We need an above-knee prosthetic leg with an electronically controlled hydraulic knee, complete from socket to foot. We'd sell it through our dealers, the fitting workshops. Their prosthetists form each socket and set up the leg with ordinary keys, so it has to use the modular limb system: 34 mm tube, pyramids on a 25 mm radius dome gripped by four M8 set screws, and an M36 x 1.5 thread at the socket. They want at least 6 degrees of alignment each way at the socket and at the ankle. Plan on 4,000 legs a year. Works cost should stay under €3,500, including the socket.

The wearer may weigh 150 kg, so 1,500 N standing. The knee must resist 170 N m up to 70 degrees of bend for stairs, and still 80 N m at 90 for sitting down. It should bend to 120 degrees or more for kneeling. If the supply fails, it must stiffen and not let the wearer drop. Rain and splashes are normal, so IP54. Five days of 16 hours between charges. Whole leg no more than 4.2 kg. Knee and shin go under trousers: 90 mm wide and 115 mm deep at most. The foot goes into a shoe for a 24 to 25 cm foot with a 10 mm heel. Draw the first one as a left leg for our pattern wearer: knee centre 488 mm above the floor, highest point of the socket at 903.

We have turning, milling, grinding, sheet metal, plastics and composites work in house, plus electronics assembly and a test bench. Foundries, forges, toolmakers, rubber moulders, platers, heat treaters and the usual catalogue suppliers are all within reach.

The designer's answer:

**What 150 kg asks of a knee**

The wearer's thigh swings the knee, so I need no drive at the joint, only a brake. The brake has to give 170 N m at 70 degrees and 80 N m at 90. Walking adds a push-off of about 1.2 times body weight, 1,800 N at the ball of the foot, 106 mm ahead of the tube. That puts 1,800 x 0.106 = 191 N m into everything from ankle to knee.

A rotary vane damper on the knee axis would be the shortest layout. With one vane from 11 to 30 mm radius, 40 mm wide, 170 N m needs about 11 MPa. The straight edges and corners of the vane then have to seal at that pressure, and their leakage changes as the oil warms. A linear damper needs only round seals, which I can buy. It fits lengthwise in the shin, so I take it.

The rod pin sits 25 mm behind the knee axis and 9 above it, and the damper's lower pivot 166 below. The arm is 24 mm when straight, 18.4 at 70 degrees and 9.4 at 90. At 70 degrees, 170 N m means 9.2 kN. A 24 mm bore (452 mm²) makes that 204 bar; a 20 mm bore would need 294. I set the relief valve at 240 bar: 10.9 kN, hence 200 N m at 70 degrees and 102 at 90. The price is that the arm passes through zero at 107 degrees, so the knee is unbraked there. That is kneeling, where the other leg carries.

At 240 bar the 3.5 mm barrel wall sees 24 x (15.5² + 12²)/(15.5² - 12²) = 96 MPa at the bore, and up to three times that, about 290 MPa, where the ports are drilled into it. 7075-T6 yields at about 500, but fatigue at the ports has still to be worked out. The 10 mm rod buckles at about 32 kN, taken as pinned over the full 176 mm. The lower pin is the hard case. It is 8 mm thick, with a 24 mm eye between bosses 26.2 mm apart. Held at the bosses' edges, it bends at 5.4 kN x 7.1 mm / 50 mm³, or about 770 MPa, so it is hardened 420 stainless.

The piston bears on the rod's shoulder with 10.2 kN. Bare bronze would meet it on 35 mm², at about 290 MPa, which is high. So a washer of hardened 100Cr6, 13.9 mm across and 2 thick, is let into the piston under that shoulder. It spreads the load over 109 mm² of bronze, or 94 MPa. It lies round the undercut of the rod's thread, so it costs no thread.

**Metering the oil**

Flexion and extension need separate resistance, so each chamber drains through its own rotary throttle and refills through a ball check valve. The two valves sit side by side in a 51 mm wide block on the barrel. Oil presses on each core equally from both sides, so the motor turns mainly against the stem's O-ring. At 1 N per mm round the 3 mm stem and a friction of 0.3, that is 9.4 x 0.3 x 1.5 = 4 N mm, to be measured. The 10 mm gearmotor is rated for 30. At 900 degrees a second it covers the 110 degrees of travel in 0.12 s. Sleeve and core are hardened and ground stainless, with 0.016 mm of play after pressing in.

A spring-loaded accumulator piston takes the oil that the rod displaces: 36.3 mm of stroke x (9.96/24)² = 6.3 mm of its travel. Its pressure of about 4 bar also pushes the rod out with some 32 N, which helps to straighten the knee, so I need no separate extension spring.

If the supply fails, the gearing holds the valves where they are, and that could be the swing setting. A supercapacitor on the servo board therefore holds 0.4 J, against the 0.15 J that turns both valves to the safe setting: high flexion resistance, extension open.

**The hinge and its frame**

A four-bar knee would lift the toe more in swing, but it has four joints to keep free of play. I use one axis, with the centre of the upper pyramid's dome on it, so that alignment doesn't move the knee centre. Head, dome and pyramid are one investment casting in 420 stainless. A 12 mm shaft of hardened 100Cr6 is fixed in the head and runs in two drawn-cup needle bearings. With the damper at its limit and 1,500 N of body weight against it, the shaft carries about 9.4 kN, or 4.7 per bearing. At the straight end two rubber bumpers soften the stop before the nose of the head lies on a land of the frame. At 135 degrees two rubber blocks land on the frame.

The frame has to be a hollow shell with ears, pin bosses and a slit end for the tube. A carbon shell would be lighter, but takes hours of hand work for each piece. The cost aim decides against it. Milling can't reach the inside sensibly. An investment casting in A356-T6 with a soluble core gives 3.2 mm walls and the bosses at once, and leaves bores, threads, seats, pockets and the clamping slit to machine.

Cell and main board lie in front of the damper, between a moulded tray and a gasketed guard. The charging coil sits low on the calf. Two ASA covers finish the front.

**Below the knee**

The tube is 7075, 34 mm outside and 30 inside. Push-off bends it at 191,000/1,507 = 127 MPa. The engraved scale raises the stress locally, but lies on the front, which push-off compresses. Its lower neck is titanium grade 2 and carries strain gauges, because the controller must know load and ankle moment. Titanium strains about twice as much as steel at the same stress. The weakest section is the root of the spigot, at about 103 MPa.

For the foot, carbon leaves would save mass, but cost again points to steel. The keel is a forged leaf, 6 mm at the root and 3 at the toe. Its worst section is the steep middle: 1,800 N x 48.5 mm on 51 x 4.2 mm gives about 580 MPa. It needs spring steel and shot-peening. A 2.66 mm sole spring is bolted under its toe, and a rubber wedge between them cushions the heel. The sole is flat. A 10 mm heel over some 156 mm from heel to ball tilts the foot 3.7 degrees, which the ankle pyramid takes out.

**Above the knee**

Only the sockets are made for one wearer, so they must need no tooling beyond the cast of the limb. A carbon laminate would be thinner, but again it is hand work. I vacuum-form 4.7 mm polypropylene outside and 2 mm polyethylene inside; the dealer can also reheat a tight spot. Polypropylene is too soft for the thread: the damper's arm is longest at 27 degrees of bend, where the brake can reach 10.9 kN x 26.6 mm = 290 N m. That puts 290,000/(π x 18²) = 285 N on each millimetre round it, or 61 MPa over 4.7 mm. So a cast aluminium cup fills the socket's end and takes the M36 receiver. The floor is held between them. A suction valve ties the two sockets together and lets air in for taking the leg off.

**Leads, assembly and service**

No lead runs outside. Leads lie along the frame; only the servo lead flexes, close to the damper's pivot where movement is least. The tube's lead unplugs at the frame floor, with enough slack to draw the tube 80 mm clear.

The damper is built, filled and bled first, then pinned to the head. Both go into the frame, followed by shaft, lower pin, boards and tray. The foot's springs go on the tube and the ankle is set before the shell is pulled on. The shell covers the ankle's set screws, so any later change there means pulling it off again. For service, the two pivot caps pull out, the shin cover snaps off and six screws open the guard.

**Against the brief**

- Brake: to be tested. By calculation it gives 200 N m at 70 degrees and 102 at 90. The piston with its washer, the bearings and the frame are to be proved at 240 bar before anybody walks on the leg.
- Bend: met, 135 degrees against 120.
- Modular system: met, with the 34 mm tube, both domes and their M8 screws, and the M36 thread.
- Alignment: met at the socket, 7 degrees against 6, about one axis at a time. Missed at the ankle: the 10 mm heel uses up 3.7 of the 7 degrees, which leaves 3.3 in one direction. Before release, the foot adapter must lean back by those 3.7 degrees, so that all 7 remain each way. Its height has still to be worked out, and the tube's length with it: at 7 + 3.7 = 10.7 degrees the neck's rim would cut 0.3 mm into the adapter's plate, so the dome must stand higher, which makes the adapter a little heavier.
- Size: met, 80 mm over the axis caps against 90, and about 100 mm deep against 115. Knee centre at 488, highest point at 903.
- Shoe: met, the foot is 24.2 cm long, within the 24 to 25 asked.
- Mass: I budget 3.3 kg by module. Steel leaves and polypropylene may take it to about 3.8. That is too rough a guess to show 4.2 met: the drawn volumes have to be summed before release, and the leg weighed.
- Running time: to be tested. If the leg is in motion for 6 of the 16 hours, 6 hours at 45 mA and 18 at 1 mA use 288 mAh a day, or 1,440 in five days from a 2,000 mAh cell. A wearer who moves much more will have to charge sooner: 16 hours at 45 mA empty the cell in under three days. Whether 6 hours of motion are enough is still to be asked of the buyer; if not, the cell must grow.
- IP54 and the safe setting on supply failure: designed in, to be tested.
- 150 kg: to be tested. The static sums above stay below yield: 127 MPa against some 500 in the tube, 103 against 275 in the neck, 580 against over 1,100 in the keel. But they don't cover fatigue, the frame or the socket, which must be calculated before the test. The keel, the sole spring and the root of the frame's clamped end have the least reserve.
- Volume: not shown. The processes suit 4,000 a year, but our machine hours for them aren't added up yet.
- Cost: not costed. Parts and labour, socket included, must be priced against the €3,500 before release. The cast frame, steel leaves and formed sockets serve it.

The model doesn't have the two changes due before release yet: its foot adapter still lacks the backward lean, and its knee cover the hooks named below.

One more weak spot: the thin wings of the knee cover take a knock, but not a pull outward. Each needs a hook into the frame.

design.py (build123d, millimetres) builds the pieces and their assembly, and ends with product, the parts list, where each made piece names the folder of its shop programs. Its other words: bodies: what moves as one, the first standing still; joins: how the copies of a body hold; joints: a tree, each at 0 in the pose drawn; after: joints that move first; holds_by: the pair that keeps a setting, or hand, or load; lifts_off: kept on by its weight, or free to be pulled out; stops: copies that meet at the end of a range; loops: pins that close a linkage; springs: their two ends; order: each copy with the way it comes from, and how far; show: about six seconds of the product at work; stands: false if it is held, hung or bolted down; comes_out: pulls right out; along: threaded on before the wire is fixed; carries: the load of its use; yearly: how many are made in a year; spec: the ratings, loads, sizes and flows of such a product; turn: leaves its place by turning; drives: what moves each axis; harnesses: wires and cables with their ends, holds and runs, cut to length. Part 1 of 4:

FILE: design.py
import functools
import math
from collections import namedtuple

from build123d import *


# A left above-knee prosthesis with a microprocessor-controlled hydraulic knee. x points forward, y to the outer side.
# Turned pieces are listed as (diameter, z) or (diameter, z, chamfer), outside and inside, from the bottom up.
Drilling = namedtuple("Drilling", "at along d depth thread thread_depth", defaults=(0, 0))
EDGE, LEAD, THREAD_LEAD = 0.3, 0.5, 0.7  # broken edge, lead-in of a fit, lead-in of a thread
RING_LEAD_ANGLE, RING_LEAD_ROUND = 20, 0.2  # the cone that leads an O-ring into its bore, and the radius of its two edges (ISO 3601-2)
SIDES = (-1, 1)
DRAFT, PIN_DRAFT = 1, 0.6  # degrees, on mouldings and in their long bores
DRAFT_SLOPE = math.tan(math.radians(DRAFT))
COUNTERSINKS = {1.6: (1.8, 3), 3: (3.4, 6.72), 5: (5.5, 11.2)}  # hole and mouth for the heads of ISO 7046 (M1.6) and ISO 10642
ON_FLOOR = (Align.CENTER, Align.CENTER, Align.MIN)
HANGING = (Align.CENTER, Align.CENTER, Align.MAX)


def drafted(d, length, draft=DRAFT):
    """A diameter, so far on toward the mould's parting."""
    return d + 2 * length * math.tan(math.radians(draft))


def groove(d, root, z, width):
    """The corners of a groove in a turned outside."""
    return [(d, z - width / 2), (root, z - width / 2), (root, z + width / 2), (d, z + width / 2)]


# ---- Skeleton
KNEE_HEIGHT, ANKLE_HEIGHT = 488, 41  # knee axis and centre of the ankle dome
KNEE_FLEXION, ALIGNMENT, TOE_OUT = 135, 7, 8
LEVER, LEVER_RISE = 25, 9  # rod pin behind and above the knee axis: an arm of 18.4 at 70 degrees and 9.4 at 90; it passes centre at 107, for kneeling
PIVOT_X, PIVOT_Z = -7, -166  # damper pivot, from the knee axis
DAMPER_LENGTH = math.hypot(LEVER + PIVOT_X, LEVER_RISE - PIVOT_Z)
DAMPER_LEAN = math.degrees(math.atan2(LEVER + PIVOT_X, LEVER_RISE - PIVOT_Z))

# ---- Socket, from the knee axis: z, back, front, inner side, outer side, fullness behind, flare of the ischial seat
SOCKET = [(40, -28.2, 31.5, -32.5, 32, 2.05, 0), (50, -36, 39, -41, 40, 2.08, 0), (61, -42.7, 45.5, -48.5, 46.5, 2.08, 0),
          (74, -47.5, 52, -57, 52, 2.05, 0), (87, -49.5, 57, -67, 57, 2.15, 0), (110, -53, 61, -73, 61, 2.3, 0),
          (146, -62, 64, -75, 66, 2.4, 0), (183, -73, 66, -76.5, 70, 2.3, 1), (219, -82, 68, -77.5, 74, 2.2, 4), (255, -88, 69.5, -78.5, 76, 2.1, 9),
          (276, -90, 70, -79, 77, 2.1, 14), (294, -91, 70.5, -79.5, 77.5, 2.1, 26), (312, -91.5, 71, -80, 78, 2.1, 41),
          (330, -92, 71.5, -80.5, 78.5, 2.1, 46), (375, -93.5, 72.5, -81.5, 79.5, 2.1, 48), (420, -95, 73.5, -82.5, 80.5, 2.1, 49)]
SEAT_AT, SEAT_SPAN = 215, 55  # direction of the ischial seat, and its spread to each side
BRIM = [336, 334, 335, 356, 381, 399, 411, 415, 414, 409, 398, 375, 318, 306, 311, 294, 279, 276, 281, 301, 321, 332, 336, 338]  # every 15 degrees
SOCKET_FLOOR, LINER_PROUD, SOCKET_SEAM, SOCKET_SECTIONS = 33, 3, 112.5, 48
SOCKET_WALL = 4.7
SOCKET_CORNER = SOCKET_WALL + 2  # rounds the wall into the floor
LINER_WALL, LINER_GAP = 2, 0.6
LINER_BOTTOM, LINER_DOME, LINER_FLAT = 64, 74, -SOCKET_WALL
VALVE_AT, VALVE_TURN, VALVE_TILT = (31.3, -48.3, 80), 310, 28  # middle of the valve's flat, and the way that it looks
# Both walls are formed flat at the valve and lie on each other. The ring stops on the housing's shoulder, and a groove sets the seal's squeeze.
VALVE_PAD, VALVE_PAD_R = 31.4, 23.5  # the flat and the rounding of the dummy over which they are drawn
VALVE_SHANK, VALVE_FLATS, VALVE_PLAY, VALVE_GROOVE = 23, 20.6, 0.4, (28.2, 1.5)  # the flats key it in the outer socket
VALVE_FLANGE_Z, VALVE_SEAT, VALVE_RING_TOP, VALVE_WEB_Z, VALVE_DISC_Z = LINER_FLAT - LINER_WALL, -5, 4.5, 8.5, 10
RING_THREAD, RING_RELIEF, INSERT_THREAD, INSERT_SPAN, VALVE_BORE = 20, 1.5, 16, (-2, 3), 10
VALVE_HEAD, VALVE_HEAD_D, VALVE_TOP = (5, 10), 32, 12
VALVE_HOUSING = ([(31, VALVE_FLANGE_Z - 3, 1), (31, VALVE_FLANGE_Z, EDGE), (VALVE_SHANK, VALVE_FLANGE_Z), (drafted(VALVE_SHANK, VALVE_FLANGE_Z), 0),
                  (18.6, 0), (18.6, RING_RELIEF), (RING_THREAD, RING_RELIEF), (RING_THREAD, VALVE_HEAD[0], LEAD)],
                 [(21, VALVE_FLANGE_Z - 3), (16, VALVE_SEAT - 2), (VALVE_BORE, VALVE_SEAT - 2), (VALVE_BORE, VALVE_SEAT), (15, VALVE_SEAT), (15, VALVE_SEAT + 2),
                  (INSERT_THREAD, VALVE_SEAT + 2), (INSERT_THREAD, VALVE_HEAD[0])])
VALVE_RING, VALVE_RING_FLATS = ([(28, 0, EDGE), (28, VALVE_RING_TOP, EDGE)], [(RING_THREAD, 0), (RING_THREAD, VALVE_RING_TOP)]), 26  # under the insert's head
VALVE_FLUTES, VALVE_FLUTE_R, VALVE_FLUTE_DEPTH = 8, 8, 0.9  # to take the leg off, the wearer lets air in by unscrewing the insert at its fluted head
VALVE_HOLLOW = (26, 2.5, 20)  # cores out the head from below
VALVE_INSERT = ([(14, -3.8, EDGE), (14, INSERT_SPAN[0]), (INSERT_THREAD, INSERT_SPAN[0], THREAD_LEAD), (INSERT_THREAD, INSERT_SPAN[1]), (14.4, INSERT_SPAN[1]),
                 (14.4, VALVE_HEAD[0]), (VALVE_HEAD_D, VALVE_HEAD[0], EDGE), (VALVE_HEAD_D, VALVE_HEAD[1], 1.5), (21, VALVE_HEAD[1]), (21, VALVE_TOP, 1)],
                [(VALVE_BORE, -3.8), (VALVE_BORE - 0.5, VALVE_WEB_Z), (1.5, VALVE_WEB_Z), (1.5, VALVE_DISC_Z), (15, VALVE_DISC_Z), (15, VALVE_TOP)])
VALVE_VENTS = [Drilling((x, 0, VALVE_DISC_Z), (0, 0, -1), 2, 2) for x in (-2.9, 2.9)]

# ---- Pyramid and receiver of the modular limb system, from the centre of the dome
DOME_R, DOME_TOP = 25, 23.5
PYRAMID_FOOT, PYRAMID_TOP, PYRAMID_NECK, PYRAMID_FLANK = 24.5, 36.5, 11.5, 14
PYRAMID_D, PYRAMID_CHAMFER, PYRAMID_ROOT = 21, 1.5, 2  # over the corners; each pyramid is one piece with its dome
RECEIVER_BORE, RECEIVER_MOUTH = 29, 34
RECEIVER_SEAT = [(d, math.sqrt(DOME_R ** 2 - (d / 2) ** 2)) for d in (RECEIVER_MOUTH, RECEIVER_BORE)]  # the edges of the seat, on the dome
RECEIVER_RIM = RECEIVER_SEAT[0][1]
GRIP_Z, GRIP_SCREW, ANKLE_SCREW = 30.2, 14, 16  # where the M8 set screws bear on the flanks, and their length at the socket and at the ankle
GRIP_R = PYRAMID_NECK / 2 + (GRIP_Z - PYRAMID_FOOT) * math.tan(math.radians(PYRAMID_FLANK))
ANCHOR_THREAD, RECEIVER_FLANGE, RECEIVER_TOP = 36, 44, 47  # M36 x 1.5 of threaded socket adapters
SOCKET_RECEIVER = ([(35, RECEIVER_RIM), (41, 22), (41, SOCKET_FLOOR - 1.6), (RECEIVER_FLANGE, SOCKET_FLOOR - 1), (RECEIVER_FLANGE, SOCKET_FLOOR, EDGE), (33.6, SOCKET_FLOOR),
                    (33.6, 36), (ANCHOR_THREAD, 36), (ANCHOR_THREAD, RECEIVER_TOP, 1)], [*RECEIVER_SEAT, (RECEIVER_BORE, RECEIVER_TOP, LEAD)])
# The anchor is an oval cup that fills the socket's end from within. The receiver draws it into that taper, and stops on six lugs that key it in the floor.
ANCHOR_PLAY, ANCHOR_DISH, ANCHOR_RIB = 0.03, [(44, RECEIVER_TOP), (70, LINER_BOTTOM)], 3  # four ribs in the dish carry the inner socket
ANCHOR_LUG, ANCHOR_LUGS, FLOOR_BORE = 6, range(30, 360, 60), ANCHOR_THREAD + 0.2
ANCHOR_SCREW_Z, ANCHOR_SCREW_LENGTH = 41.5, 12  # a set screw on the outer side locks the receiver's thread

# ---- Sensing tube, from the centre of the ankle dome
TUBE_D, TUBE_BORE, TUBE_INSERTION = 34, 30, 44  # 34 mm tube of the modular limb system
COLLAR_D, COLLAR_TOP, NECK_TOP, RING_HEIGHT, SENSOR_BOARD_Z, SPIGOT_TOP = 44, 54, 71.5, 3, 108, 111
NECK_BORE, NECK_STEP, SPIGOT_D, SPIGOT_BORE = 25, 43, TUBE_BORE - 0.1, 22
NECK_WINDOW = (26.5, 26.5, 6)  # a square room for the pyramid leaves 8.7 mm of thread at each screw, and 6.3 at the full tilt
SENSOR_NECK = ([(36, RECEIVER_RIM), (COLLAR_D, 22), (COLLAR_D, COLLAR_TOP), (TUBE_D, COLLAR_TOP), (TUBE_D, NECK_TOP), (SPIGOT_D, NECK_TOP), (SPIGOT_D, SPIGOT_TOP, LEAD)],
               [RECEIVER_SEAT[0], (NECK_BORE, math.sqrt(DOME_R ** 2 - (NECK_BORE / 2) ** 2)), (NECK_BORE, 66), (SPIGOT_BORE, 69), (SPIGOT_BORE, SENSOR_BOARD_Z),
                (27.2, SENSOR_BOARD_Z), (27.2, SPIGOT_TOP)])
NECK_ROUNDS = {(COLLAR_D, COLLAR_TOP): 2.8, (TUBE_D, COLLAR_TOP): 2, (SPIGOT_D, NECK_TOP): 1.5}
NECK_PLUG = (NECK_WINDOW[0] - 0.1, NECK_WINDOW[1] - 0.1, 2)  # keeps the damp of the shoe from the gauges
TUBE_RING = ([(TUBE_D, 0, EDGE), (TUBE_D, RING_HEIGHT, EDGE)], [(TUBE_BORE, 0, 1.4), (TUBE_BORE, RING_HEIGHT, EDGE)])
SHANK_BOTTOM, FRAME_BOTTOM = -264, -245  # from the knee axis
TUBE_Z = ANKLE_HEIGHT + NECK_TOP + RING_HEIGHT
TUBE_LENGTH = KNEE_HEIGHT + SHANK_BOTTOM + TUBE_INSERTION - TUBE_Z
TUBE = ([(TUBE_D - 0.03, 0, EDGE), (TUBE_D - 0.03, TUBE_LENGTH, LEAD)], [(TUBE_BORE, 0), (TUBE_BORE, TUBE_LENGTH)])
TICK_WIDTH, TICKS = 0.8, [(15 + 5 * k, 0.15 if k % 5 else 0.35) for k in range(19)]  # the length scale: height, depth
GAUGE, GAUGE_Z, SENSOR_BOARD_D = (6, 10, 0.3), 59.5, 27

# ---- Foot, from the floor under the tube: outlines at the widest line and at the mouth, from the second toe round the outer side
SOLE = [(164, 8), (155, 24), (135, 37), (104, 44), (62, 42), (20, 38), (-20, 35), (-51, 32), (-71, 19), (-77, 0), (-71, -19), (-51, -31),
        (-20, -32), (20, -31), (62, -37), (100, -44), (134, -37), (157, -26), (165, -10)]
MOUTH = [(37, 3), (34, 12), (27, 20), (15, 26), (0, 29), (-16, 29), (-33, 27), (-49, 21), (-60, 11), (-64, 0), (-60, -10), (-49, -18),
         (-33, -26), (-16, -32), (0, -33), (14, -30), (26, -22), (33, -14), (37, -6)]
# z at heel and toe, per cent drawn in at heel and toe, per cent of the mouth's outline at heel and toe
FOOT = [(0, 0, 22, 22, 0, 0), (2, 2.5, 12, 10, 0, 0), (7, 7, 4, 2, 0, 0), (14, 12, 0, 0, 0, 0), (21, 16.5, 0, 0, 3, 3), (27, 20, 0, 0, 12, 12),
        (33, 25, 0, 0, 28, 30), (40, 33, 0, 0, 50, 51), (48, 45, 0, 0, 74, 68), (58, 57, 0, 0, 95, 83), (66, 66, 0, 0, 100, 93), (78, 78, 0, 0, 102, 105)]
SHELL_WALL, SHELL_PARTING = 2.5, 13
SHELL_RIM = [(-72, 76.5), (-45, 73), (-15, 70.5), (15, 72.5), (48, 74)]  # x and z: up at the heel, down under the ankle bones
TOE_NAIL, TOE_NAIL_AT, TOE_NAIL_DEPTH = (19, 14, 6), (146, -21), 0.5
# The sole spring lies without play in a bed of its own outline. A lip runs over its edge all round: the toe slides under it, and the heel is levered in.
SOLE_LIP, LIP_THICK, HEEL_LIP, TOE_LIP = 3, 2.5, 7, 10
TOE_SPLIT_Y, TOE_SPLIT_X, TOE_GAP, TOE_WEB, TOE_TIP_R = -6, 128, 2, 14, 11
TOE_CREASE = [(117, 27.5), (128, 19.5), (142, 16.5), (154, 13), (163, 7), (168, 0)]  # x and z of its root
SOLE_PLATE = 2.66
SOLE_PLAN, SOLE_CORNER = [(-60, 16), (-38, 23), (18, 22), (84, 32), (124, 22)], 14  # x and half width
KEEL_TOP, KEEL_HEEL, KEEL_TOE, FORGE_DRAFT = 51, -37, 113, 5
# A forged parabolic leaf carries the push-off from the ball of the foot to the ankle.
KEEL_SEAT, KEEL_ROOT, KEEL_TIP = SHELL_WALL + SOLE_PLATE, 6, 3
KEEL_PLAN, KEEL_CORNER = [(KEEL_HEEL - 5, 22), (0, 29), (45, 29), (KEEL_TOE, 20)], 8  # x and half width at the sole, from where the draft narrows it
KEEL_BACK = [(17, KEEL_TOP), (98, KEEL_SEAT + KEEL_TIP)]
KEEL_BELLY = [(15.5, KEEL_TOP - KEEL_ROOT), (95.5, KEEL_SEAT)]
TOE_BOLTS, ANKLE_BOLTS = [(106, y) for y in (-13, 0, 13)], [(-28, y) for y in (-9, 9)]
ADAPTER_BASE, ADAPTER_TOP, ADAPTER_FRONT, ADAPTER_WIDTH, HEEL_CORNER = KEEL_TOP - ANKLE_HEIGHT, 15, 21, 42, 15
ADAPTER_HOLLOW = (28, 6.5)
KEEL_HOLES = [Drilling((x, y, KEEL_SEAT), (0, 0, 1), COUNTERSINKS[3][0], KEEL_TIP + 1) for x, y in TOE_BOLTS]
ADAPTER_HOLES = [Drilling((x, y, ADAPTER_BASE), (0, 0, 1), 4.2, 9, 5, 7.5) for x, y in ANKLE_BOLTS]
# The wedge is glued to the sole spring only: it cushions the heel strike, and the keel lifts off it as the shank rolls forward.
WEDGE, WEDGE_WIDTH = [(-51, KEEL_SEAT), (-2, KEEL_SEAT), (-6, KEEL_TOP - KEEL_ROOT), (-36, KEEL_TOP - KEEL_ROOT)], 30
WEDGE_HOLE, WEDGE_HOLE_AT = 14, (-21, 24)

# ---- Frame and covers, from the knee axis: z, back, front, half width, widest at x, fullness behind and in front
SHANK = [(-268, -23, 21, 21, 0, 2, 2), (-256, -25, 21, 21.2, 0, 2, 2), (-240, -29, 22, 22.5, -2, 2.2, 2.1), (-220, -34, 23, 25, -4, 2.6, 2.2),
         (-200, -39, 25, 27.5, -7, 2.9, 2.2), (-180, -44, 27.5, 30, -9, 3.1, 2.3), (-160, -49, 30, 32.5, -11, 3.3, 2.3),
         (-140, -52, 33, 34.5, -12, 3.5, 2.3), (-120, -54, 35.5, 36, -12, 3.6, 2.35), (-100, -55, 37.5, 36.5, -10, 3.6, 2.45),
         (-78, -55, 40, 36.5, -6, 3.5, 2.8), (-53, -55, 42, 36, -2, 3.4, 3.4), (-30, -55, 43, 35.5, 0, 3.4, 3.7),
         (-11, -55, 43, 35.5, 0, 3.4, 3.7), (-2, -55, 42, 35.5, 0, 3.4, 3.6), (4, -54, 39.5, 35, 0, 3.4, 3.3),
         (9, -52, 35, 33.5, 0, 3.4, 2.9), (12, -49, 29, 31, 0, 3.4, 2.5), (13.5, -44, 20, 25, 0, 3.4, 2.2)]
SHANK_SECTIONS = 26
FRAME_WALL = 3.2
REAR_EDGE = [(4, 18), (-5, 14.5), (-11, 9.5), (-13.5, 2), (-12.5, -6), (-9.5, -18), (-7.5, -32), (-8.5, -47), (-14, -67), (-23, -87), (-35, -107), (-46, -128), (-58, -148)]
COVER_EDGE = [(-20, -78), (-11, -66), (4, -44), (21, -19), (31, -3), (37, 3), (50, 4)]
WING_TIP, STRIP_END = -67, (-4, 12.5)  # the wings of the knee cover and its strips over the ears end blunt
SHIN_EDGE = [(50, -22), (42, -26), (34, -36), (20, -59), (-1, -95), (-21, -131), (-26, -147), (-24, -168), (-17, -203), (-10, -238), (-4, SHANK_BOTTOM)]
KNEECAP = [(25, 8), (24.5, -10), (22.5, -27), (17, -40), (9, -46), (0, -47.5)]  # half width and z, from the front
FLANK, FLANK_DEPTH = [(29.5, -7), (28, -48), (-3, -100), (-3, -80), (11, -38), (20, -17)], 0.6  # a sunk facet with a crease at each side, between the covers
COVER_GAP, COVER_WALL, COVER_SEAM, COVER_BEVEL = 0.3, 1.6, 0.4, 0.8
AXIS_RIM = [(29, -8), (29, -3), (26.5, -1), (22, 0)]  # the swelling round each axis cap
HEAD_WIDTH, EAR_GAP, EAR_R, FRAME_STOCK = 42, 44, 12.5, 0.7
# A rib inside each ear carries the damper's pull past the angle board's pocket, and runs out in the wall on a long slope.
EAR_RIB_SPAN, EAR_RIB_FACE, EAR_RIB_FOOT, EAR_RIB_END, EAR_RIB_SLOPE = (-30, 20), 28.5, -32, -90, 0.1
BRIDGE_TOP, BRIDGE_LIP, BRIDGE_WALL_X = 4, 12.5, 26  # carries the extension stop; the flexion stops land on its slope
# The nose squeezes two pocketed bumpers by 11%, then lies flat on the land round them: 100 N m press that with 34 MPa.
LAND_Z, LAND_FRONT, LAND_WIDTH, BUMPER_GIVE = 5.5, 24, 38, 1.5  # the give is in degrees
BUMPER, BUMPER_POCKET, BUMPERS = (7, 4), (8, 3.55), [(17.8, side * 7) for side in SIDES]
BRIDGE = [(BRIDGE_WALL_X, 20), (BRIDGE_WALL_X, BRIDGE_TOP), (BRIDGE_LIP, BRIDGE_TOP), (BRIDGE_LIP, 0), (16, -5), (24.8, -5), (47.8, -28), (47.8, 20)]
# Two coves blend the land and the lip into each ear. Lower down they step back for the head at full flexion.
LAND_COVE, LIP_COVE, COVE_BACK, COVE_STEP, COVE_FOOT = 3, 2.3, 9, -2, -5
PIN_D, PIN_BOSS_R, PIN_BOSS_GAP = 8, 9, 26.2
BUTTRESS, BUTTRESS_FACE = 11, (14.5, 17)  # a pillar takes the damper's thrust from each boss down to the floor: its width, and its face at top and foot
FRAME_FLOOR = -217  # the floor shuts the tube off
CLAMP_SEAT, CLAMP_X = 39.5, -1.5  # the seat lies behind the tube's axis, so that its wall is thickest under the clamp's lug
FRAME_SLIT, SLIT_FORK = (4, 29), (6, 4.5)  # width and height of the slit, and the two arms that relieve its end
TUBE_SOCKET_AT, TUBE_SOCKET_THREAD, TUBE_SOCKET_FLANGE, TUBE_SOCKET_TAIL = (-5, -5), (10, 0.75), (12, 3), 8  # the tube's lead plugs into the floor
DRAINS = [Drilling((-36, side * 12, FRAME_FLOOR + 2.2), (1, 0, 0), 4, 12) for side in SIDES]
TRAY_LEAN, TRAY_OFFSET = 9.5, 16.2  # the tray lies along the damper at full flexion
TRAY_SIZE, TRAY_MIDDLE, TRAY_WALL, TRAY_RIM, WINDOW_GAP = (50, 149, 10), 31, 1.6, 2.3, 0.7  # width, length and corner
TRAY_SCREWS = [(side * 22.6, y) for side in SIDES for y in (-24, 31, 86)]
SILL_FACE, SILL_SPAN, SILL_DEPTH = 21.7, (-52, 86), 6.5  # stiffens the window's edges, which the damper pulls
GUARD_ROOM, GUARD_WALL, GUARD_TOP, GUARD_EDGE, GUARD_FLANGE = (37, 140, 6.5), 1.5, 13.6, 4, 2  # the lid over cell and main board
GUARD_COVE, GASKET_WIDTH, GASKET_THICK, GASKET_GAP = 2.3, 2, 1, 0.7
GROMMET_HOLE, GROMMET_FLANGE, GROMMET_BORE = 8, (10, 1), 2.2  # the plugs pass the holes, then the split grommets close round the leads
TRAY_LEADS = {"tube": (-10.5, -33), "servo": (0, -33), "coil": (10.5, -33), "angle": (12, 40)}
COVER_SCREW_AT, COVER_SCREW_TURN, COVER_SCREW_RISE, COVER_TAB, COVER_BOSS, COVER_SPOT = (35.1, 26.8, 0.3), 42, 20, 1.2, 2.2, 11
SMALL_HOLE, COVER_SEAT = 2.8, 5.2  # for an M2.5 screw and its head
# The shin cover's two holes snap over a ring round each end of the damper's pivot, and four pads above and below keep it from rocking.
SNAP_RING, COVER_PAD, COVER_PADS = 13.6, 5, [(side * 8, z) for side in SIDES for z in (-56, -230)]
PIVOT_CAP_SEAT, PIVOT_SPOT, AXIS_CAP_SEAT = 33, 14, 38.3
CAP_STEM, CAP_GROOVE, CAP_LEAD = PIN_D - 0.1, (-3.7, -2.3), 1  # an O-ring keeps the cap in the pin's bore, whose mouths lead it in
PIVOT_CAP = ([(CAP_STEM, -5, EDGE), (CAP_STEM, CAP_GROOVE[0]), (6.4, CAP_GROOVE[0]), (6.4, CAP_GROOVE[1]), (CAP_STEM, CAP_GROOVE[1]), (CAP_STEM, 0),
              (PIVOT_SPOT - 0.2, 0), (PIVOT_SPOT - 0.2, 1.3, LEAD)], [(3.8, -5), (3.5, 0), (0, 0)])
AXIS_CAP = ([(10.9, -1.8, EDGE), (10.9, 0), (15, 0), (15, 1.6, 0.8)], [(8, -1.8), (8, -0.9), (0, -0.9), (0, 0.6), (8, 0.6), (8, 1.6)])
CHARGER_AT, CHARGER_LEAN, CHARGER_D, CHARGER_PITCH, CHARGER_EAR, CHARGER_HEIGHT = (-41.7, -192), 14, 36, 42, 4.5, 5
COIL_POCKET, COIL_POCKET_DEPTH, COIL_LEAD_Y = 29, 3.6, -7
CLAMP_D, CLAMP_TOP, CLAMP_LUG_X, CLAMP_LUG_R = 42, FRAME_BOTTOM - 1, -12.5, 16
CLAMP_SCREW_X, CLAMP_SCREW_Z, CLAMP_SCREW_SEAT, KEY_HOLE, SLIT = -23.2, -255, 8, 9, 1.5
TUBE_CLAMP = ([(CLAMP_D + 1, SHANK_BOTTOM), (58, SHANK_BOTTOM + 7), (58, CLAMP_TOP)], [(CLAMP_SEAT, SHANK_BOTTOM, EDGE), (CLAMP_SEAT, CLAMP_TOP, 1)])
CLAMP_FIT, CLAMP_ROOT = CLAMP_SEAT - 0.04, 2.3  # the frame's slit end, which the clamp draws onto the tube

# ---- Knee head and its shaft
HUB_R, HEAD_BACK, HEAD_HEEL, HEAD_TOP, NOSE_R, LUG_TOP = 11, -40, -6, 10, 22.9, 15.5
LUG = [((-15.5, HEAD_TOP), 2), ((-20.5, LUG_TOP), 6), ((-29.5, LUG_TOP), 6), ((HEAD_BACK, 2), 10), ((HEAD_BACK, HEAD_HEEL), 1.5)]  # corners and their radii
HUB_FILLET, NOSE_FILLET = 5, 0.8
HEAD_HOLLOW, HEAD_HOLLOW_X, HEAD_HOLLOW_TOP = (21, 24, 6.5), -3.5, 15.5
FLEXION_STOP, FLEXION_STOP_AT = (13, 14, 8), (-31, 13.7)  # a block under each cheek of the lug
EYE_WIDTH, EYE_R, EYE_SLOT, EYE_SLOT_END, LOCK_SPOT = 12, 8, 12.4, -16.5, 5
SHAFT_D, SHAFT_LENGTH, SHAFT_FLAT, SHAFT_FLAT_WIDTH = 12, 63, 5.6, 4.6  # the set screw's point fills the flat, which sets the magnet's gap
SHAFT_FLAT_Y, SHAFT_SCREW_DIP = -16, 45
BEARING_PLUG = (15.9, 1.5)  # closes the inner bearing's bore
SENSOR_WINDOW = (15.9, 0.5)  # closes the outer one, between the magnet and the potted angle board
BEARING_SET = 0.3  # the HK1210 cups lie this far inside the ears
NEEDLE_BEARING_BORE = 12  # shaft diameter, inside the needles
NEEDLE_BEARING_OD = 16  # outside diameter, once pressed in
NEEDLE_BEARING_L = 10  # width
NEEDLE_BEARING_NEEDLE = 1.5  # needle diameter
NEEDLE_BEARING_N = 22  # needles
NEEDLE_BEARING_WALL = 0.5  # cup wall
BEARING_SEAT = NEEDLE_BEARING_OD - 0.03  # R7 for drawn cups in light alloy
KNEE_SHAFT = ([(SHAFT_D - 0.01, -SHAFT_LENGTH / 2, LEAD), (SHAFT_D - 0.01, SHAFT_LENGTH / 2, LEAD)],
              [(7, -SHAFT_LENGTH / 2), (7, SHAFT_LENGTH / 2 - 5), (8, SHAFT_LENGTH / 2 - 5), (8, SHAFT_LENGTH / 2, EDGE)])
ANGLE_MAGNET, CUP_HEIGHT = (5, 3), 5.4  # the cup holds the magnet proud of the steel shaft
CUP_FLOOR = CUP_HEIGHT - ANGLE_MAGNET[1]
MAGNET_CUP = ([(7.9, 0, EDGE), (7.9, CUP_HEIGHT)], [(0, CUP_FLOOR), (5.1, CUP_FLOOR), (5.1, CUP_HEIGHT)])
THRUST_WASHER = ([(18.8, 0), (18.8, 0.95)], [(SHAFT_D + 0.2, 0), (SHAFT_D + 0.2, 0.95)])
ROD_PIN_LENGTH, ROD_PIN_GROOVE, PIVOT_PIN_LENGTH, PIVOT_PIN_GROOVE, PIN_NECK = 41, 14, 51, 19, 7

# ---- Damper, from its pivot, z along the rod
BORE, BARREL_D, BARREL_FOOT, BARREL_TOP, BULKHEAD, CAP_THREAD = 24, 30, 19, 121, (47, 55), 26
ROD_D, SEAL_D, RING_ROOT, BUSH_D = 10, 18, 21.6, 10
PORT_BORE, HONED_TOP = 24.4, 99.6  # the piston's seal passes the upper port without touching it
CYLINDER_BORE = [(CAP_THREAD, BARREL_FOOT), (CAP_THREAD, 26.5), (26.4, 26.5), (26.4, 28.5), (25, 28.5), (BORE, 30), (BORE, BULKHEAD[0]), (0, BULKHEAD[0]),
                 (0, BULKHEAD[1]), (BORE, BULKHEAD[1]), (BORE, HONED_TOP), (PORT_BORE, 100.8), (PORT_BORE, 110), (25, 111.5), (26.4, 111.5), (26.4, 113.5),
                 (CAP_THREAD, 113.5), (CAP_THREAD, BARREL_TOP)]
BLOCK_BACK, BLOCK_FRONT, BLOCK_WIDTH, BLOCK_FOOT, BLOCK_TOP, BLOCK_D, BLOCK_FILLET = -27.5, -2, 51, BULKHEAD[0], 110, 31, 8.2
# Above the valves the block slants into the barrel in one sweep. Its back is hollowed for the socket at full flexion; back and flanks are ribbed to cool the oil.
SLANT, SLANT_ROUND = [(76, 73), (44, 113), (BARREL_D, 119)], 15
CYLINDER = ([(BARREL_D, BARREL_FOOT, EDGE), (BARREL_D, BLOCK_FOOT), (SLANT[0][0], BLOCK_FOOT), *SLANT, (BARREL_D, BARREL_TOP, EDGE)], CYLINDER_BORE)
HOLLOW_AT, HOLLOW_LEAN, HOLLOW_REACH, HOLLOW_BEND, HOLLOW_R = (-15.6, 88), 24, 36, 40, 80  # x and z where it turns upright
BACK_GROOVES, BACK_GROOVE, BACK_GROOVE_DEPTH = [side * y for side in SIDES for y in (4.5, 8.5, 12.5)], 2.4, 1
RIB_GROOVES, RIB_GROOVE, RIB_FLOOR, RIB_RUN_OUT = [-12.3 - 3.6 * k for k in range(4)], 1.8, [(23.3, 81), (20, 114)], 10  # x of each; y and z of their floor
VALVE_X, RISER_X, PASSAGE_Y, RETURN_Z, LOWER_PORT_Z, UPPER_PORT_Z = -18.5, -8, 16.5, 51.5, 59, 102.5
SLEEVE_D, SLEEVE_TOP, CORE_D, STEM_D, CHECK_SEAT_Y, CHECK_BALL, PORT_SCREW = 9, 65, 5, 3, 11, 4, (6, 6)
RISER_SPOT, SPOT_DEPTH = 6.2, 1.5
RISERS = [Drilling((RISER_X, side * PASSAGE_Y, BLOCK_TOP), (0, 0, -1), 5, 55.8, 6, 7.7) for side in SIDES]
CHECK_BORES = [Drilling((RISER_X, side * BLOCK_WIDTH / 2, RETURN_Z), (0, -side, 0), 5, BLOCK_WIDTH / 2 - CHECK_SEAT_Y, 6, 7.7) for side in SIDES]
CHECK_GALLERY = [Drilling((RISER_X, side * BLOCK_WIDTH / 2, RETURN_Z), (0, -side, 0), 3.1, 26.5) for side in SIDES]
RETURN_GALLERY = [Drilling((VALVE_X, side * BLOCK_WIDTH / 2, RETURN_Z), (0, -side, 0), 3, 26.5) for side in SIDES]
PORTS = [Drilling((RISER_X, -BLOCK_WIDTH / 2, LOWER_PORT_Z), (0, 1, 0), 3, 19.5), Drilling((RISER_X, BLOCK_WIDTH / 2 - SPOT_DEPTH, UPPER_PORT_Z), (0, -1, 0), 3, 18)]
VALVE_FEEDS = [Drilling((BLOCK_BACK, side * PASSAGE_Y, LOWER_PORT_Z), (1, 0, 0), 3, RISER_X - BLOCK_BACK) for side in SIDES]
FILL_PORT = Drilling((BLOCK_BACK, 0, RETURN_Z), (1, 0, 0), 5, 9.2, 6, 7.7)  # once the damper is bled and shut, the reserve is pumped in here
RETURN_FEED = Drilling(FILL_PORT.at, FILL_PORT.along, 3, RISER_X - BLOCK_BACK)
RELIEF_Z, RELIEF_SPOT, RELIEF_BALL = 70, 8.8, 3.5  # above 240 bar the ball, held on a seat of 1.8 with 61 N, lets the lower chamber's oil past the flexion throttle
RELIEF_BORE = Drilling((VALVE_X, BLOCK_WIDTH / 2 - SPOT_DEPTH, RELIEF_Z), (0, -1, 0), 5, 27.3, 6, 7.7)
RELIEF_SEAT = Drilling((VALVE_X, RELIEF_BORE.at[1] - RELIEF_BORE.depth, RELIEF_Z), RELIEF_BORE.along, 1.7, 13.2)
RELIEF_FEED = Drilling((-24.8, -PASSAGE_Y, RELIEF_Z), (1, 0, 0), 3, 16.8)
RELIEF_DRAIN = Drilling((VALVE_X, PASSAGE_Y - 2, SLEEVE_TOP), (0, 0, 1), 3, 4.5)
RESERVOIR_PORT = Drilling((RISER_X, 0, BULKHEAD[0]), (0, 0, 1), 3, RETURN_Z - BULKHEAD[0])
CASE_SCREW_HOLES = [Drilling((BLOCK_BACK, side * 6, 57.5), (1, 0, 0), 2.05, 8, 2.5, 7) for side in SIDES]
THERMISTOR, THERMISTOR_HOLE = (2, 4), Drilling((-22.2, 7, BLOCK_FOOT), (0, 0, 1), 2.1, 4)  # beside the oil that leaves the throttles
# The plugs behind the three sprung balls stop on their heads, which fixes each spring's length and each ball's lift. An O-ring in the neck seals.
BALL_BORES, PLUG_NECK, PLUG_GLAND, PLUG_HEAD, PLUG_SLOT = [*CHECK_BORES, RELIEF_BORE], 4.7, (6.3, 1.5), (8.4, 2.5), 1.2
PLUG_LEAD = 0.6  # the gland's lead-in ends where the ring lies when the oil presses it against the head
VALVE_PLUG = ([(PORT_SCREW[0], -PORT_SCREW[1], 0.6), (PORT_SCREW[0], -PLUG_GLAND[1]), (PLUG_NECK, -PLUG_GLAND[1]), (PLUG_NECK, 0), (PLUG_HEAD[0], 0), (*PLUG_HEAD, EDGE)], [])
PLUGGED = [*RETURN_GALLERY, *PORTS, *VALVE_FEEDS, RELIEF_FEED]
PLUG_D, PLUG_LENGTH = 4, 4  # an expander plug sits on the step of its counterbore while its ball is driven in
BASE_SHOULDER, BASE_EYE_WIDTH, BASE_FLOOR, BASE_TOP, LOCK_FOOT = 10, 24, 12, 26, 15
PIVOT_WASHER = (15, 1, PIN_D + 0.2)  # keeps the damper base off the frame's bosses
DAMPER_BASE = ([(BARREL_D, -EYE_R), (BARREL_D, 12.5), (24.4, 12.5), (24.4, 14.5), (CAP_THREAD, 14.5), (CAP_THREAD, BASE_TOP, THREAD_LEAD)],
               [(0, BASE_FLOOR), (21, BASE_FLOOR), (21, BASE_TOP, EDGE)])
LOCK_RING = ([(BLOCK_D, LOCK_FOOT), (BLOCK_D, BARREL_FOOT, EDGE)], [(CAP_THREAD, LOCK_FOOT), (CAP_THREAD, BARREL_FOOT)])  # locks the cylinder with its valve block square to the eye
BASE_VENT = Drilling((9.4, 0, BASE_FLOOR), (0, 0, -1), 1.5, 2.5)
GUIDE_FOOT, GUIDE_TOP, SEAL_SEAT, WIPER_SEAT, GUIDE_FLATS = 105, 124, 118, 121, 27
GUIDE_FIT, GUIDE_ROOT, GUIDE_RING_Z, GUIDE_RING_ROOM = PORT_BORE - 0.06, 22, 107, 2
BACK_UP_THICK, SCARF_ANGLE, SCARF_GAP = 1, 30, 0.2  # a scarf-cut PTFE ring on the O-ring's dry side closes the gap between cap and bore
GUIDE_CAP = ([(GUIDE_FIT, GUIDE_FOOT, LEAD), *groove(GUIDE_FIT, GUIDE_ROOT, GUIDE_RING_Z + BACK_UP_THICK / 2, GUIDE_RING_ROOM + BACK_UP_THICK), (GUIDE_FIT, 114),
              (CAP_THREAD, 114.8), (CAP_THREAD, 119), (24.4, 119), (24.4, BARREL_TOP), (BARREL_D, BARREL_TOP), (BARREL_D, GUIDE_TOP, LEAD)],
             [(SEAL_D, GUIDE_FOOT, LEAD), (SEAL_D, SEAL_SEAT), (ROD_D + 0.2, SEAL_SEAT), (ROD_D + 0.2, WIPER_SEAT), (14, WIPER_SEAT), (14, GUIDE_TOP, EDGE)])
GUIDE_BUSH = ([(SEAL_D + 0.06, 0, EDGE), (SEAL_D + 0.06, 7, LEAD)], [(ROD_D, 0, EDGE), (ROD_D, 7, EDGE)])
PISTON_FOOT, PISTON_SKIRT, PISTON_TOP, ROD_TOP = 93, 95.5, 103, 161.5
GLIDE_RING, GLIDE_RING_Z, GLIDE_SQUEEZE = (19.1, 2.2), 98.2, 0.35  # root and width of the ISO 7425-1 groove
STUD_D, STUD_PITCH, STUD_NECK = 6, 0.75, 4.9  # the rod's shoulder round this thread carries the piston's thrust
WASHER_SEAT, WASHER_ROOM = PISTON_TOP - 2, 14  # a hard washer round the rod's undercut spreads that thrust over the bronze
PISTON_WASHER = ([(13.9, WASHER_SEAT, EDGE), (13.9, PISTON_TOP, EDGE)], [(STUD_D + 0.2, WASHER_SEAT), (STUD_D + 0.2, PISTON_TOP)])
PISTON = ([(14, PISTON_FOOT, LEAD), (14, PISTON_SKIRT), (BORE - 0.06, PISTON_SKIRT, EDGE), *groove(BORE - 0.06, GLIDE_RING[0], GLIDE_RING_Z, GLIDE_RING[1]),
           (BORE - 0.06, PISTON_TOP, 1.5)], [(STUD_D, PISTON_FOOT), (STUD_D, WASHER_SEAT), (WASHER_ROOM, WASHER_SEAT), (WASHER_ROOM, PISTON_TOP)])
ROD_FIT, ROD_END = ROD_D - 0.04, 185
PISTON_ROD = ([(STUD_D, PISTON_FOOT, LEAD), (STUD_D, PISTON_TOP - 2), (STUD_NECK, PISTON_TOP - 2), (STUD_NECK, PISTON_TOP), (ROD_FIT, PISTON_TOP, LEAD),
               (ROD_FIT, ROD_TOP), (20.5, ROD_TOP + 6), (20.5, ROD_END)], [])  # the eye is milled from its thick end
ACCUMULATOR_FOOT, ACCUMULATOR_SEAT, ACCUMULATOR_RING_Z, ACCUMULATOR_TOP = 35, 42.5, 42, 45  # of the cylinder's alloy, so that its play is the same hot and cold
ACCUMULATOR_PISTON = ([(BORE - 0.08, ACCUMULATOR_FOOT, LEAD), *groove(BORE - 0.08, RING_ROOT, ACCUMULATOR_RING_Z, 2), (BORE - 0.08, ACCUMULATOR_TOP, LEAD)],
                      [(19.4, ACCUMULATOR_FOOT, EDGE), (19.4, ACCUMULATOR_SEAT), (0, ACCUMULATOR_SEAT)])
SLEEVE_FOOT, STEM_SEAL_Z, STEM_FOOT, STEM_FLAT, STEM_FLAT_TOP, CORE_FOOT, CORE_NECK, CORE_TOP = 43, 46.5, 38, 1.2, 42.8, 48, (50, 53), 63
CORE_FLUTE, METER_WIDTH, METER_OFFSET, METER_R, VALVE_TRAVEL = (2, 1.2), 0.5, 1.05, 1.5, 110  # the flutes shut at 47 degrees, the eccentric metering grooves at 100
SLEEVE_FIT, CORE_FIT = SLEEVE_D + 0.03, CORE_D - 0.024  # both are hard and ground; pressing the sleeve in closes it by 0.008, which leaves the core 0.016 of play
SLEEVE_SEAL_Z = 48.5
VALVE_SLEEVE = ([(10, SLEEVE_FOOT, EDGE), (10, BLOCK_FOOT), (SLEEVE_FIT, BLOCK_FOOT), *groove(SLEEVE_FIT, 7.4, SLEEVE_SEAL_Z, 1.4),
                 *groove(SLEEVE_FIT, 7, RETURN_Z, 2.4), *groove(SLEEVE_FIT, 7, LOWER_PORT_Z, 3), (SLEEVE_FIT, SLEEVE_TOP - 0.5, LEAD)],  # ring grooves feed the windows, however it is turned
                [(STEM_D + 0.1, SLEEVE_FOOT), (STEM_D + 0.1, STEM_SEAL_Z), (CORE_D, STEM_SEAL_Z), (CORE_D, SLEEVE_TOP - 0.5, EDGE)])
SLEEVE_WINDOWS = [Drilling((4.5, 0, LOWER_PORT_Z), (-1, 0, 0), 2, 10), Drilling((0, 4.5, RETURN_Z), (0, -1, 0), 2.3, 10)]
VALVE_CORE = ([(STEM_D - 0.02, STEM_FOOT, EDGE), (STEM_D - 0.02, CORE_FOOT), (CORE_FIT, CORE_FOOT), (CORE_FIT, CORE_NECK[0]), (2.5, CORE_NECK[0]), (2.5, CORE_NECK[1]),
               (CORE_FIT, CORE_NECK[1]), (CORE_FIT, CORE_TOP, EDGE)], [])
MOTOR_D, MOTOR_END, MOTOR_FACE, MOTOR_SHAFT, MOTOR_FLAT = 10, 5, 29.5, 2, 0.5
MOTOR_SCREW, MOTOR_HOLES, MOTOR_THREAD, MOTOR_WALL = (1.6, 4), [(0, side * 3.3) for side in SIDES], 3.4, 1.5  # each motor is screwed by its face to a wall across its bore
# The coupler is pressed onto the flat of the stem. It slides onto the flat of the motor's shaft, where its play takes up their offset.
COUPLER_FOOT, COUPLER_TOP, COUPLER_PLAY, COUPLER_GRIP = 31.5, 42.7, 0.06, 0.1
COUPLER = ([(5, COUPLER_FOOT, EDGE), (5, 34), (7.2, 34), (drafted(7.2, 34 - COUPLER_TOP), COUPLER_TOP, EDGE)], [])
# Diameter, radius of the flat, play, z of the mouth
COUPLER_BORES = [(MOTOR_SHAFT, MOTOR_FLAT, COUPLER_PLAY, COUPLER_FOOT), (STEM_D, STEM_FLAT, -COUPLER_GRIP, COUPLER_TOP)]
Coil = namedtuple("Coil", "wire outer active_coils free_length fitted_length")
ACCUMULATOR_SPRING = Coil(2.5, 19, 5.5, 42, ACCUMULATOR_SEAT - BASE_FLOOR)  # holds the oil at 4.1 to 6.3 bar, which straightens the knee with 32 to 50 N on the rod
CHECK_SPRING, RELIEF_SPRING = Coil(0.25, 3.6, 6, 6.5, 5.5), Coil(0.95, 4.8, 15, 26, 19.7)
BALL_STOP = ([(4.6, 0), (4.6, 1), (2.4, 1), (2.4, 4.6, EDGE)], [])  # lets the check ball lift 1.2, short of the riser
CASE_BACK, CASE_FRONT, CASE_FOOT, CASE_TOP, CASE_WALL, CASE_TUBE = -25, -17.5, 7, BLOCK_FOOT - GASKET_GAP, 1.5, 12.9
CASE_TAB, CASE_ROOM = (2, 19, 44.5, 61), 24
CASE_BORE = MOTOR_D + 0.1  # centres the case on the valve sleeves' collars, and the motors in the case
SERVO_BOARD, SERVO_BOARD_Z, SERVO_HOLES, LID_ROOM, LID_WALL = (27, 33, 0.8), 25.5, [(0, -7), (0, 13.4)], 4.4, 1.2
LID_RIM, LID_INSIDE = 1.6, (SERVO_BOARD[0] / 2 + 0.3, SERVO_BOARD[1] / 2 + 0.3)  # the rim stands on a gasket, and another lies between case and block
CASE_DUCT, CASE_DUCT_AT = (3.6, 5), (-21.2, 6.75)  # the way for the thermistor's lead and its plug
STORE, STORE_Y = (23, 14, 2.2), 3.2  # the flat supercapacitor behind the servo board

SERVO_CAP_FLOOR, SERVO_CAP_LAP, SERVO_CAP_PLAY, SERVO_LEAD_X = -5, 4, 0.03, -25

# ---- Electrics on the tray and in the outer ear
BOARD_CORNER, BOARD_HOLE, SCREW_BOSS = 2.8, 2.3, 4.7
MAIN_BOARD, MAIN_BOARD_Y, BOARD_POST = (35, 52, 1), 3, 4
MAIN_HOLES = [(x, y) for x in (-14.7, 14.7) for y in (-23, 23)]
CELL, CELL_Y = (34, 51.5, 10), 72
VIBRATOR_AT, VIBRATOR_TURN = (-13.8, 42), -55
ANGLE_BOARD, ANGLE_BOARD_AT, ANGLE_FLOOR = (16, 31, 0.8), (3, -10.5), 32.8
ANGLE_HOLES, ANGLE_LEAD_AT = [(-1, -13), (7, -13)], (3, -21)
CABLE_BUSH = (10, 5, 8)  # lines the frame's two lead holes
HALL_SENSORS, SENSOR_SOCKET_AT, GAUGE_PADS_X, GAUGE_PAD_PITCH = [(side * 10.6, 7.2) for side in SIDES], (0, 5), 7.5, 3.6
THERMISTOR_NETS, GAUGE_NETS = ("WARMTH", "GND"), [("+3V3", f"STRAIN{n}_P", f"STRAIN{n}_N", "GND") for n in (1, 2)]
CELL_VOLTS, SOCKET_INSET, SENSOR_RAIL = 3.7, 3.3, "+3V3_SW"
BUS_NETS, ANGLE_NETS, SERVO_NETS = ("+3V3", "GND", "SDA", "SCL"), ("+3V3", "GND", "SSD", "SSCK"), ("VBAT", "GND", "ALIVE", "SDA", "SCL")
MAIN_EDGE, SERVO_EDGE = (size[1] / 2 - SOCKET_INSET for size in (MAIN_BOARD, SERVO_BOARD))
# JST SH sockets: reference, place on the board, nets from pin 1
MAIN_SOCKETS = {"battery": ("BT1", (-0.8, MAIN_EDGE), ("CELL", "GND", "NTC")), "vibrator": ("J2", (-8, MAIN_EDGE), ("VIBRATOR", "+3V3")),
                "angle": ("J3", (7.4, MAIN_EDGE), (SENSOR_RAIL, *ANGLE_NETS[1:])), "coil": ("J4", (8.7, -MAIN_EDGE), ("COIL_A", "COIL_B")),
                "servo": ("J5", (1, -MAIN_EDGE), SERVO_NETS), "tube": ("J6", (-7.7, -MAIN_EDGE), (SENSOR_RAIL, *BUS_NETS[1:]))}
SERVO_SOCKETS = {"main board": ("J1", (0, -SERVO_EDGE), SERVO_NETS), "flexion motor": ("J2", (8.5, -SERVO_EDGE), ("FLEX_A", "FLEX_B")),
                 "extension motor": ("J3", (-8.5, -SERVO_EDGE), ("EXT_A", "EXT_B"))}

# ---- Places
KNEE = Location((0, 0, KNEE_HEIGHT))
ANKLE = Location((0, 0, ANKLE_HEIGHT))
TOED = Rotation(0, 0, TOE_OUT)
DAMPER = KNEE * Location((PIVOT_X, 0, PIVOT_Z), (0, -DAMPER_LEAN, 0))


def toward(turn, rise=0):
    """A unit vector, so many degrees round z from the front and so many above the level."""
    return Vector(1, 0, 0).rotate(Axis.Y, -rise).rotate(Axis.Z, turn)


def facing(at, way, across=None):
    """A place whose z points along way."""
    return Plane(Vector(at), x_dir=across, z_dir=Vector(way)).location


TRAY = facing(Vector(PIVOT_X, 0, PIVOT_Z) + toward(0, -TRAY_LEAN) * TRAY_OFFSET, toward(0, -TRAY_LEAN), (0, 1, 0))
CHARGER = facing((CHARGER_AT[0], 0, CHARGER_AT[1]), toward(180, -CHARGER_LEAN), (0, -1, 0))
VALVE = facing(VALVE_AT, toward(VALVE_TURN, -VALVE_TILT), toward(VALVE_TURN + 90))
SERVO = facing((CASE_BACK, 0, SERVO_BOARD_Z), (-1, 0, 0), (0, -1, 0))
ANGLE = facing((0, ANGLE_FLOOR + ANGLE_BOARD[2], 0), (0, -1, 0), (1, 0, 0))
MAIN = TRAY * Pos(0, MAIN_BOARD_Y, TRAY_WALL + BOARD_POST)
COVER_SCREWS = [facing((COVER_SCREW_AT[0], side * COVER_SCREW_AT[1], COVER_SCREW_AT[2]), toward(side * COVER_SCREW_TURN, COVER_SCREW_RISE)) for side in SIDES]
TUBE_SOCKET = facing((*TUBE_SOCKET_AT, SHANK_BOTTOM + TUBE_INSERTION), (0, 0, -1))
ANCHOR_SCREW = facing((0, ANCHOR_THREAD / 2 + ANCHOR_SCREW_LENGTH, ANCHOR_SCREW_Z), (0, 1, 0))
SHAFT_SCREW = facing((0, SHAFT_FLAT_Y, 0), toward(180, -SHAFT_SCREW_DIP))  # reached through the open back
CLAMP_SCREW = facing((CLAMP_SCREW_X, CLAMP_SCREW_SEAT, CLAMP_SCREW_Z), (0, 1, 0))
GRIP_SCREWS = [facing(toward(turn) * GRIP_R + Vector(0, 0, GRIP_Z) + toward(turn, -PYRAMID_FLANK) * GRIP_SCREW, toward(turn, -PYRAMID_FLANK)) for turn in range(0, 360, 90)]


def under(place, *sizes):
    """A hole that goes down from a place."""
    return Drilling(tuple(place.position), tuple(-place.z_axis.direction), *sizes)


GRIP_HOLES = [under(place * Pos(0, 0, 3), 6.8, 18.5, 8, 16.5) for place in GRIP_SCREWS]
ANCHOR_SCREW_HOLE, ANCHOR_KEY_HOLE = under(ANCHOR_SCREW, 4.2, 15, 5, 14), under(ANCHOR_SCREW * Pos(0, 0, 6), 5.3, 14)
FLOOR_HOLES = [under(facing(toward(turn) * ANCHOR_THREAD / 2 + (0, 0, SOCKET_FLOOR), (0, 0, -1)), ANCHOR_LUG + 0.1, SOCKET_WALL + 2) for turn in ANCHOR_LUGS]
CLAMP_SCREW_HOLE = under(CLAMP_SCREW, 4.2, 24, 5, 22.5)
TRAY_HOLES = [under(TRAY * Pos(x, y), 2.05, 8, 2.5, 7.5) for x, y in TRAY_SCREWS]
CHARGER_HOLES = [under(CHARGER * Pos(0, side * CHARGER_PITCH / 2), 2.05, 6.5, 2.5, 6) for side in SIDES]
COIL_LEAD_HOLE = under(CHARGER * Pos(0, COIL_LEAD_Y), CABLE_BUSH[0], 6)
COVER_HOLES = [under(place, 2.05, 7, 2.5, 6) for place in COVER_SCREWS]
ANGLE_SCREW_HOLES = [Drilling((x, ANGLE_FLOOR, z), (0, -1, 0), 1.6, 5.6, 2, 5.2) for x, z in ANGLE_HOLES]
ANGLE_LEAD_HOLE = Drilling((ANGLE_LEAD_AT[0], ANGLE_FLOOR, ANGLE_LEAD_AT[1]), (0, -1, 0), CABLE_BUSH[0], 5)
PIVOT_LOCK = Drilling((PIVOT_X + PIN_BOSS_R, PIVOT_PIN_GROOVE, PIVOT_Z), (-1, 0, 0), 3.3, 8, 4, 6.5)
ROD_PIN_LOCK = Drilling((-LEVER - 7.7, ROD_PIN_GROOVE, LEVER_RISE), (1, 0, 0), 3.3, 7.7, 4, 6.2)
TUBE_SOCKET_HOLE = under(TUBE_SOCKET, 9.2, 6.5, TUBE_SOCKET_THREAD[0], 5)
SHAFT_LOCK = under(SHAFT_SCREW * Pos(0, 0, 12.5), 4.2, 10.5, 5, 9)
GROMMETS = {**{name: KNEE * TRAY * Pos(x, y, TRAY_WALL) for name, (x, y) in TRAY_LEADS.items()},
            "cap": DAMPER * facing((SERVO_LEAD_X, 0, SERVO_CAP_FLOOR - LID_WALL), (0, 0, -1))}
LOCK_HOLES = [under(facing(toward(turn) * BLOCK_D / 2 + (0, 0, (LOCK_FOOT + BARREL_FOOT) / 2), toward(turn)), 2, 1.4) for turn in range(0, 360, 90)]  # for a pin spanner
HEAD_BORES = [(0, 0, SHAFT_D), (-LEVER, LEVER_RISE, PIN_D)]


# ---------------------------------------------------------------- Sculpted bodies

def even(rows, count):
    """Rows at even steps, on curves that pass through the given ones and never overshoot them."""
    steps = [math.hypot(b[0] - a[0], max(abs(v - u) for u, v in zip(a[1:], b[1:]))) ** 0.5 for a, b in zip(rows, rows[1:])]
    rates = [[(v - u) / h for u, v in zip(a, b)] for a, b, h in zip(rows, rows[1:], steps)]
    slopes = [rates[0], *([2 * p * q / (p + q) if p * q > 0 else 0 for p, q in zip(a, b)] for a, b in zip(rates, rates[1:])), rates[-1]]
    out = []
    for i in range(count):
        s, k = i * sum(steps) / (count - 1), 0
        while k < len(steps) - 1 and s > steps[k]:
            s, k = s - steps[k], k + 1
        t, h = s / steps[k], steps[k]
        out.append([(1 + 2 * t) * (1 - t) ** 2 * a + t * (1 - t) ** 2 * h * p + t * t * (3 - 2 * t) * b + t * t * (t - 1) * h * q
                    for a, b, p, q in zip(rows[k], rows[k + 1], slopes[k], slopes[k + 1])])
    return out


def oval(z, back, front, inner, outer, widest, full_back, full_front, flare=0, start=180, count=32):
    """Points round a level section. Fullness 2 is an ellipse, 4 nearly square."""
    points = []
    for i in range(count):
        turn = (start + 360 * i / count) % 360
        c, s = math.cos(math.radians(turn)), math.sin(math.radians(turn))
        full, deep = (full_front, front - widest) if c > 0 else (full_back, widest - back)
        r = (abs(c) ** full + abs(s) ** full) ** (-1 / full)
        seat = flare * math.cos(min(abs(turn - SEAT_AT) / SEAT_SPAN, 1) * math.pi / 2) ** 2
        points.append(Vector(widest + (deep * r + seat) * c, (inner + outer) / 2 + ((outer - inner) / 2 * r + seat) * s, z))
    return points


def moved_out(rings, distance):
    """The rings of a surface, moved along its normal. The first and the last stay level."""
    out = []
    for k, ring in enumerate(rings):
        below, above = rings[max(k - 1, 0)], rings[min(k + 1, len(rings) - 1)]
        points = [p + (ring[(i + 1) % len(ring)] - ring[i - 1]).cross(above[i] - below[i]).normalized() * distance for i, p in enumerate(ring)]
        level = sum(p.Z for p in points) / len(points)
        out.append(points if 0 < k < len(rings) - 1 else [Vector(p.X, p.Y, level) for p in points])
    return out


def closed_curve(ring):
    return Edge.make_spline(ring, periodic=True, parameters=list(range(len(ring) + 1)))


def lofted(rings, ruled=False):
    return Solid.make_loft([Wire([closed_curve(ring)]) for ring in rings], ruled)


def shank_rings(distance, start):
    return moved_out([oval(z, back, front, -half, half, *rest, start=start) for z, back, front, half, *rest in even(SHANK, SHANK_SECTIONS)], distance)


@functools.cache
def shank_body(distance=0):
    """The frame's skin, or a surface at a distance outside it."""
    return lofted(shank_rings(distance, 135))


@functools.cache
def cover_body(distance):
    """A surface at a distance outside the frame's front. Its sides and top open toward the back by the draft."""
    wires, (low, *_), (high, *_) = [], SHANK[-5], SHANK[-1]
    for row, ring in zip(even(SHANK, SHANK_SECTIONS), shank_rings(distance, 0)):
        half = ring[:1]
        for p in ring[1:len(ring) // 4 + 1]:
            half.append(Vector(p.X, max(p.Y, half[-1].Y + (half[-1].X - p.X) * DRAFT_SLOPE), p.Z))
        half += [half[-1] + Vector(-1, DRAFT_SLOPE) * (k * (half[-2].X - half[-1].X)) for k in range(1, 5)]
        half = [p + (0, 0, (half[0].X - p.X) * DRAFT_SLOPE * max(row[0] - low, 0) / (high - low)) for p in half]
        points = [Vector(p.X, -p.Y, p.Z) for p in half[:0:-1]] + half
        wires.append(Wire([Edge.make_spline(points, parameters=list(range(len(points)))), Edge.make_line(points[-1], points[0])]))
    return Solid.make_loft(wires)


def socket_rings(depth):
    return moved_out([oval(z, back, front, inner, outer, (back + front) / 4 + z / 300, full, 2, flare, start=SOCKET_SEAM)
                      for z, back, front, inner, outer, full, flare in even(SOCKET, SOCKET_SECTIONS)], -depth)


def closed_below(rings, above, floor, flat, count):
    """The rings above a height, rounded in to a floor. flat: the part of the floor's width that stays level."""
    wall = [ring for ring in rings if ring[0].Z > above]
    corners = [p + (q - p) * ((floor - p.Z) / (q.Z - p.Z)) for p, q in zip(*wall[:2])]
    return [[Vector(c.X * flat, c.Y * flat, c.Z) * (1 - t) ** 2 + c * (2 * t * (1 - t)) + p * t * t for p, c in zip(wall[0], corners)]
            for t in (k / count for k in range(count))] + wall


def flat_at_valve(body, z, over):
    """z: the level of the flat; over: how far this surface lies outside the dummy."""
    with BuildPart() as flattened:
        add(body)
        with Locations(VALVE * Pos(0, 0, VALVE_FLANGE_Z - math.sqrt(VALVE_PAD_R ** 2 - (VALVE_PAD / 2) ** 2)) * Rot(0, 0, 90)):
            Sphere(VALVE_PAD_R + over)
        with Locations(VALVE * Pos(0, 0, z)):
            Box(80, 80, 10, align=ON_FLOOR, mode=Mode.SUBTRACT)
    return flattened.part


@functools.cache
def socket_body(depth=0):
    """The outer socket's skin before it is trimmed, or a surface at a depth inside it."""
    rings, ribs = socket_rings(depth), []
    for p, q in zip(*rings[:2]):
        wall = (q - p).normalized()
        corner, reach = p + wall * ((SOCKET_FLOOR + depth - p.Z) / wall.Z), (SOCKET_CORNER - depth) * math.tan(math.asin(wall.Z) / 2)
        start, end = corner - Vector(wall.X, wall.Y).normalized() * reach, corner + wall * reach
        ribs.append([start * (1 - t) ** 2 + corner * (2 * t * (1 - t)) + end * t * t for t in (0, 1 / 3, 2 / 3, 1)] + [(end + p) / 2])
    return flat_at_valve(lofted([*map(list, zip(*ribs)), *rings][::-1]), -depth, LINER_WALL + LINER_GAP + 1.1 * (SOCKET_WALL - depth))
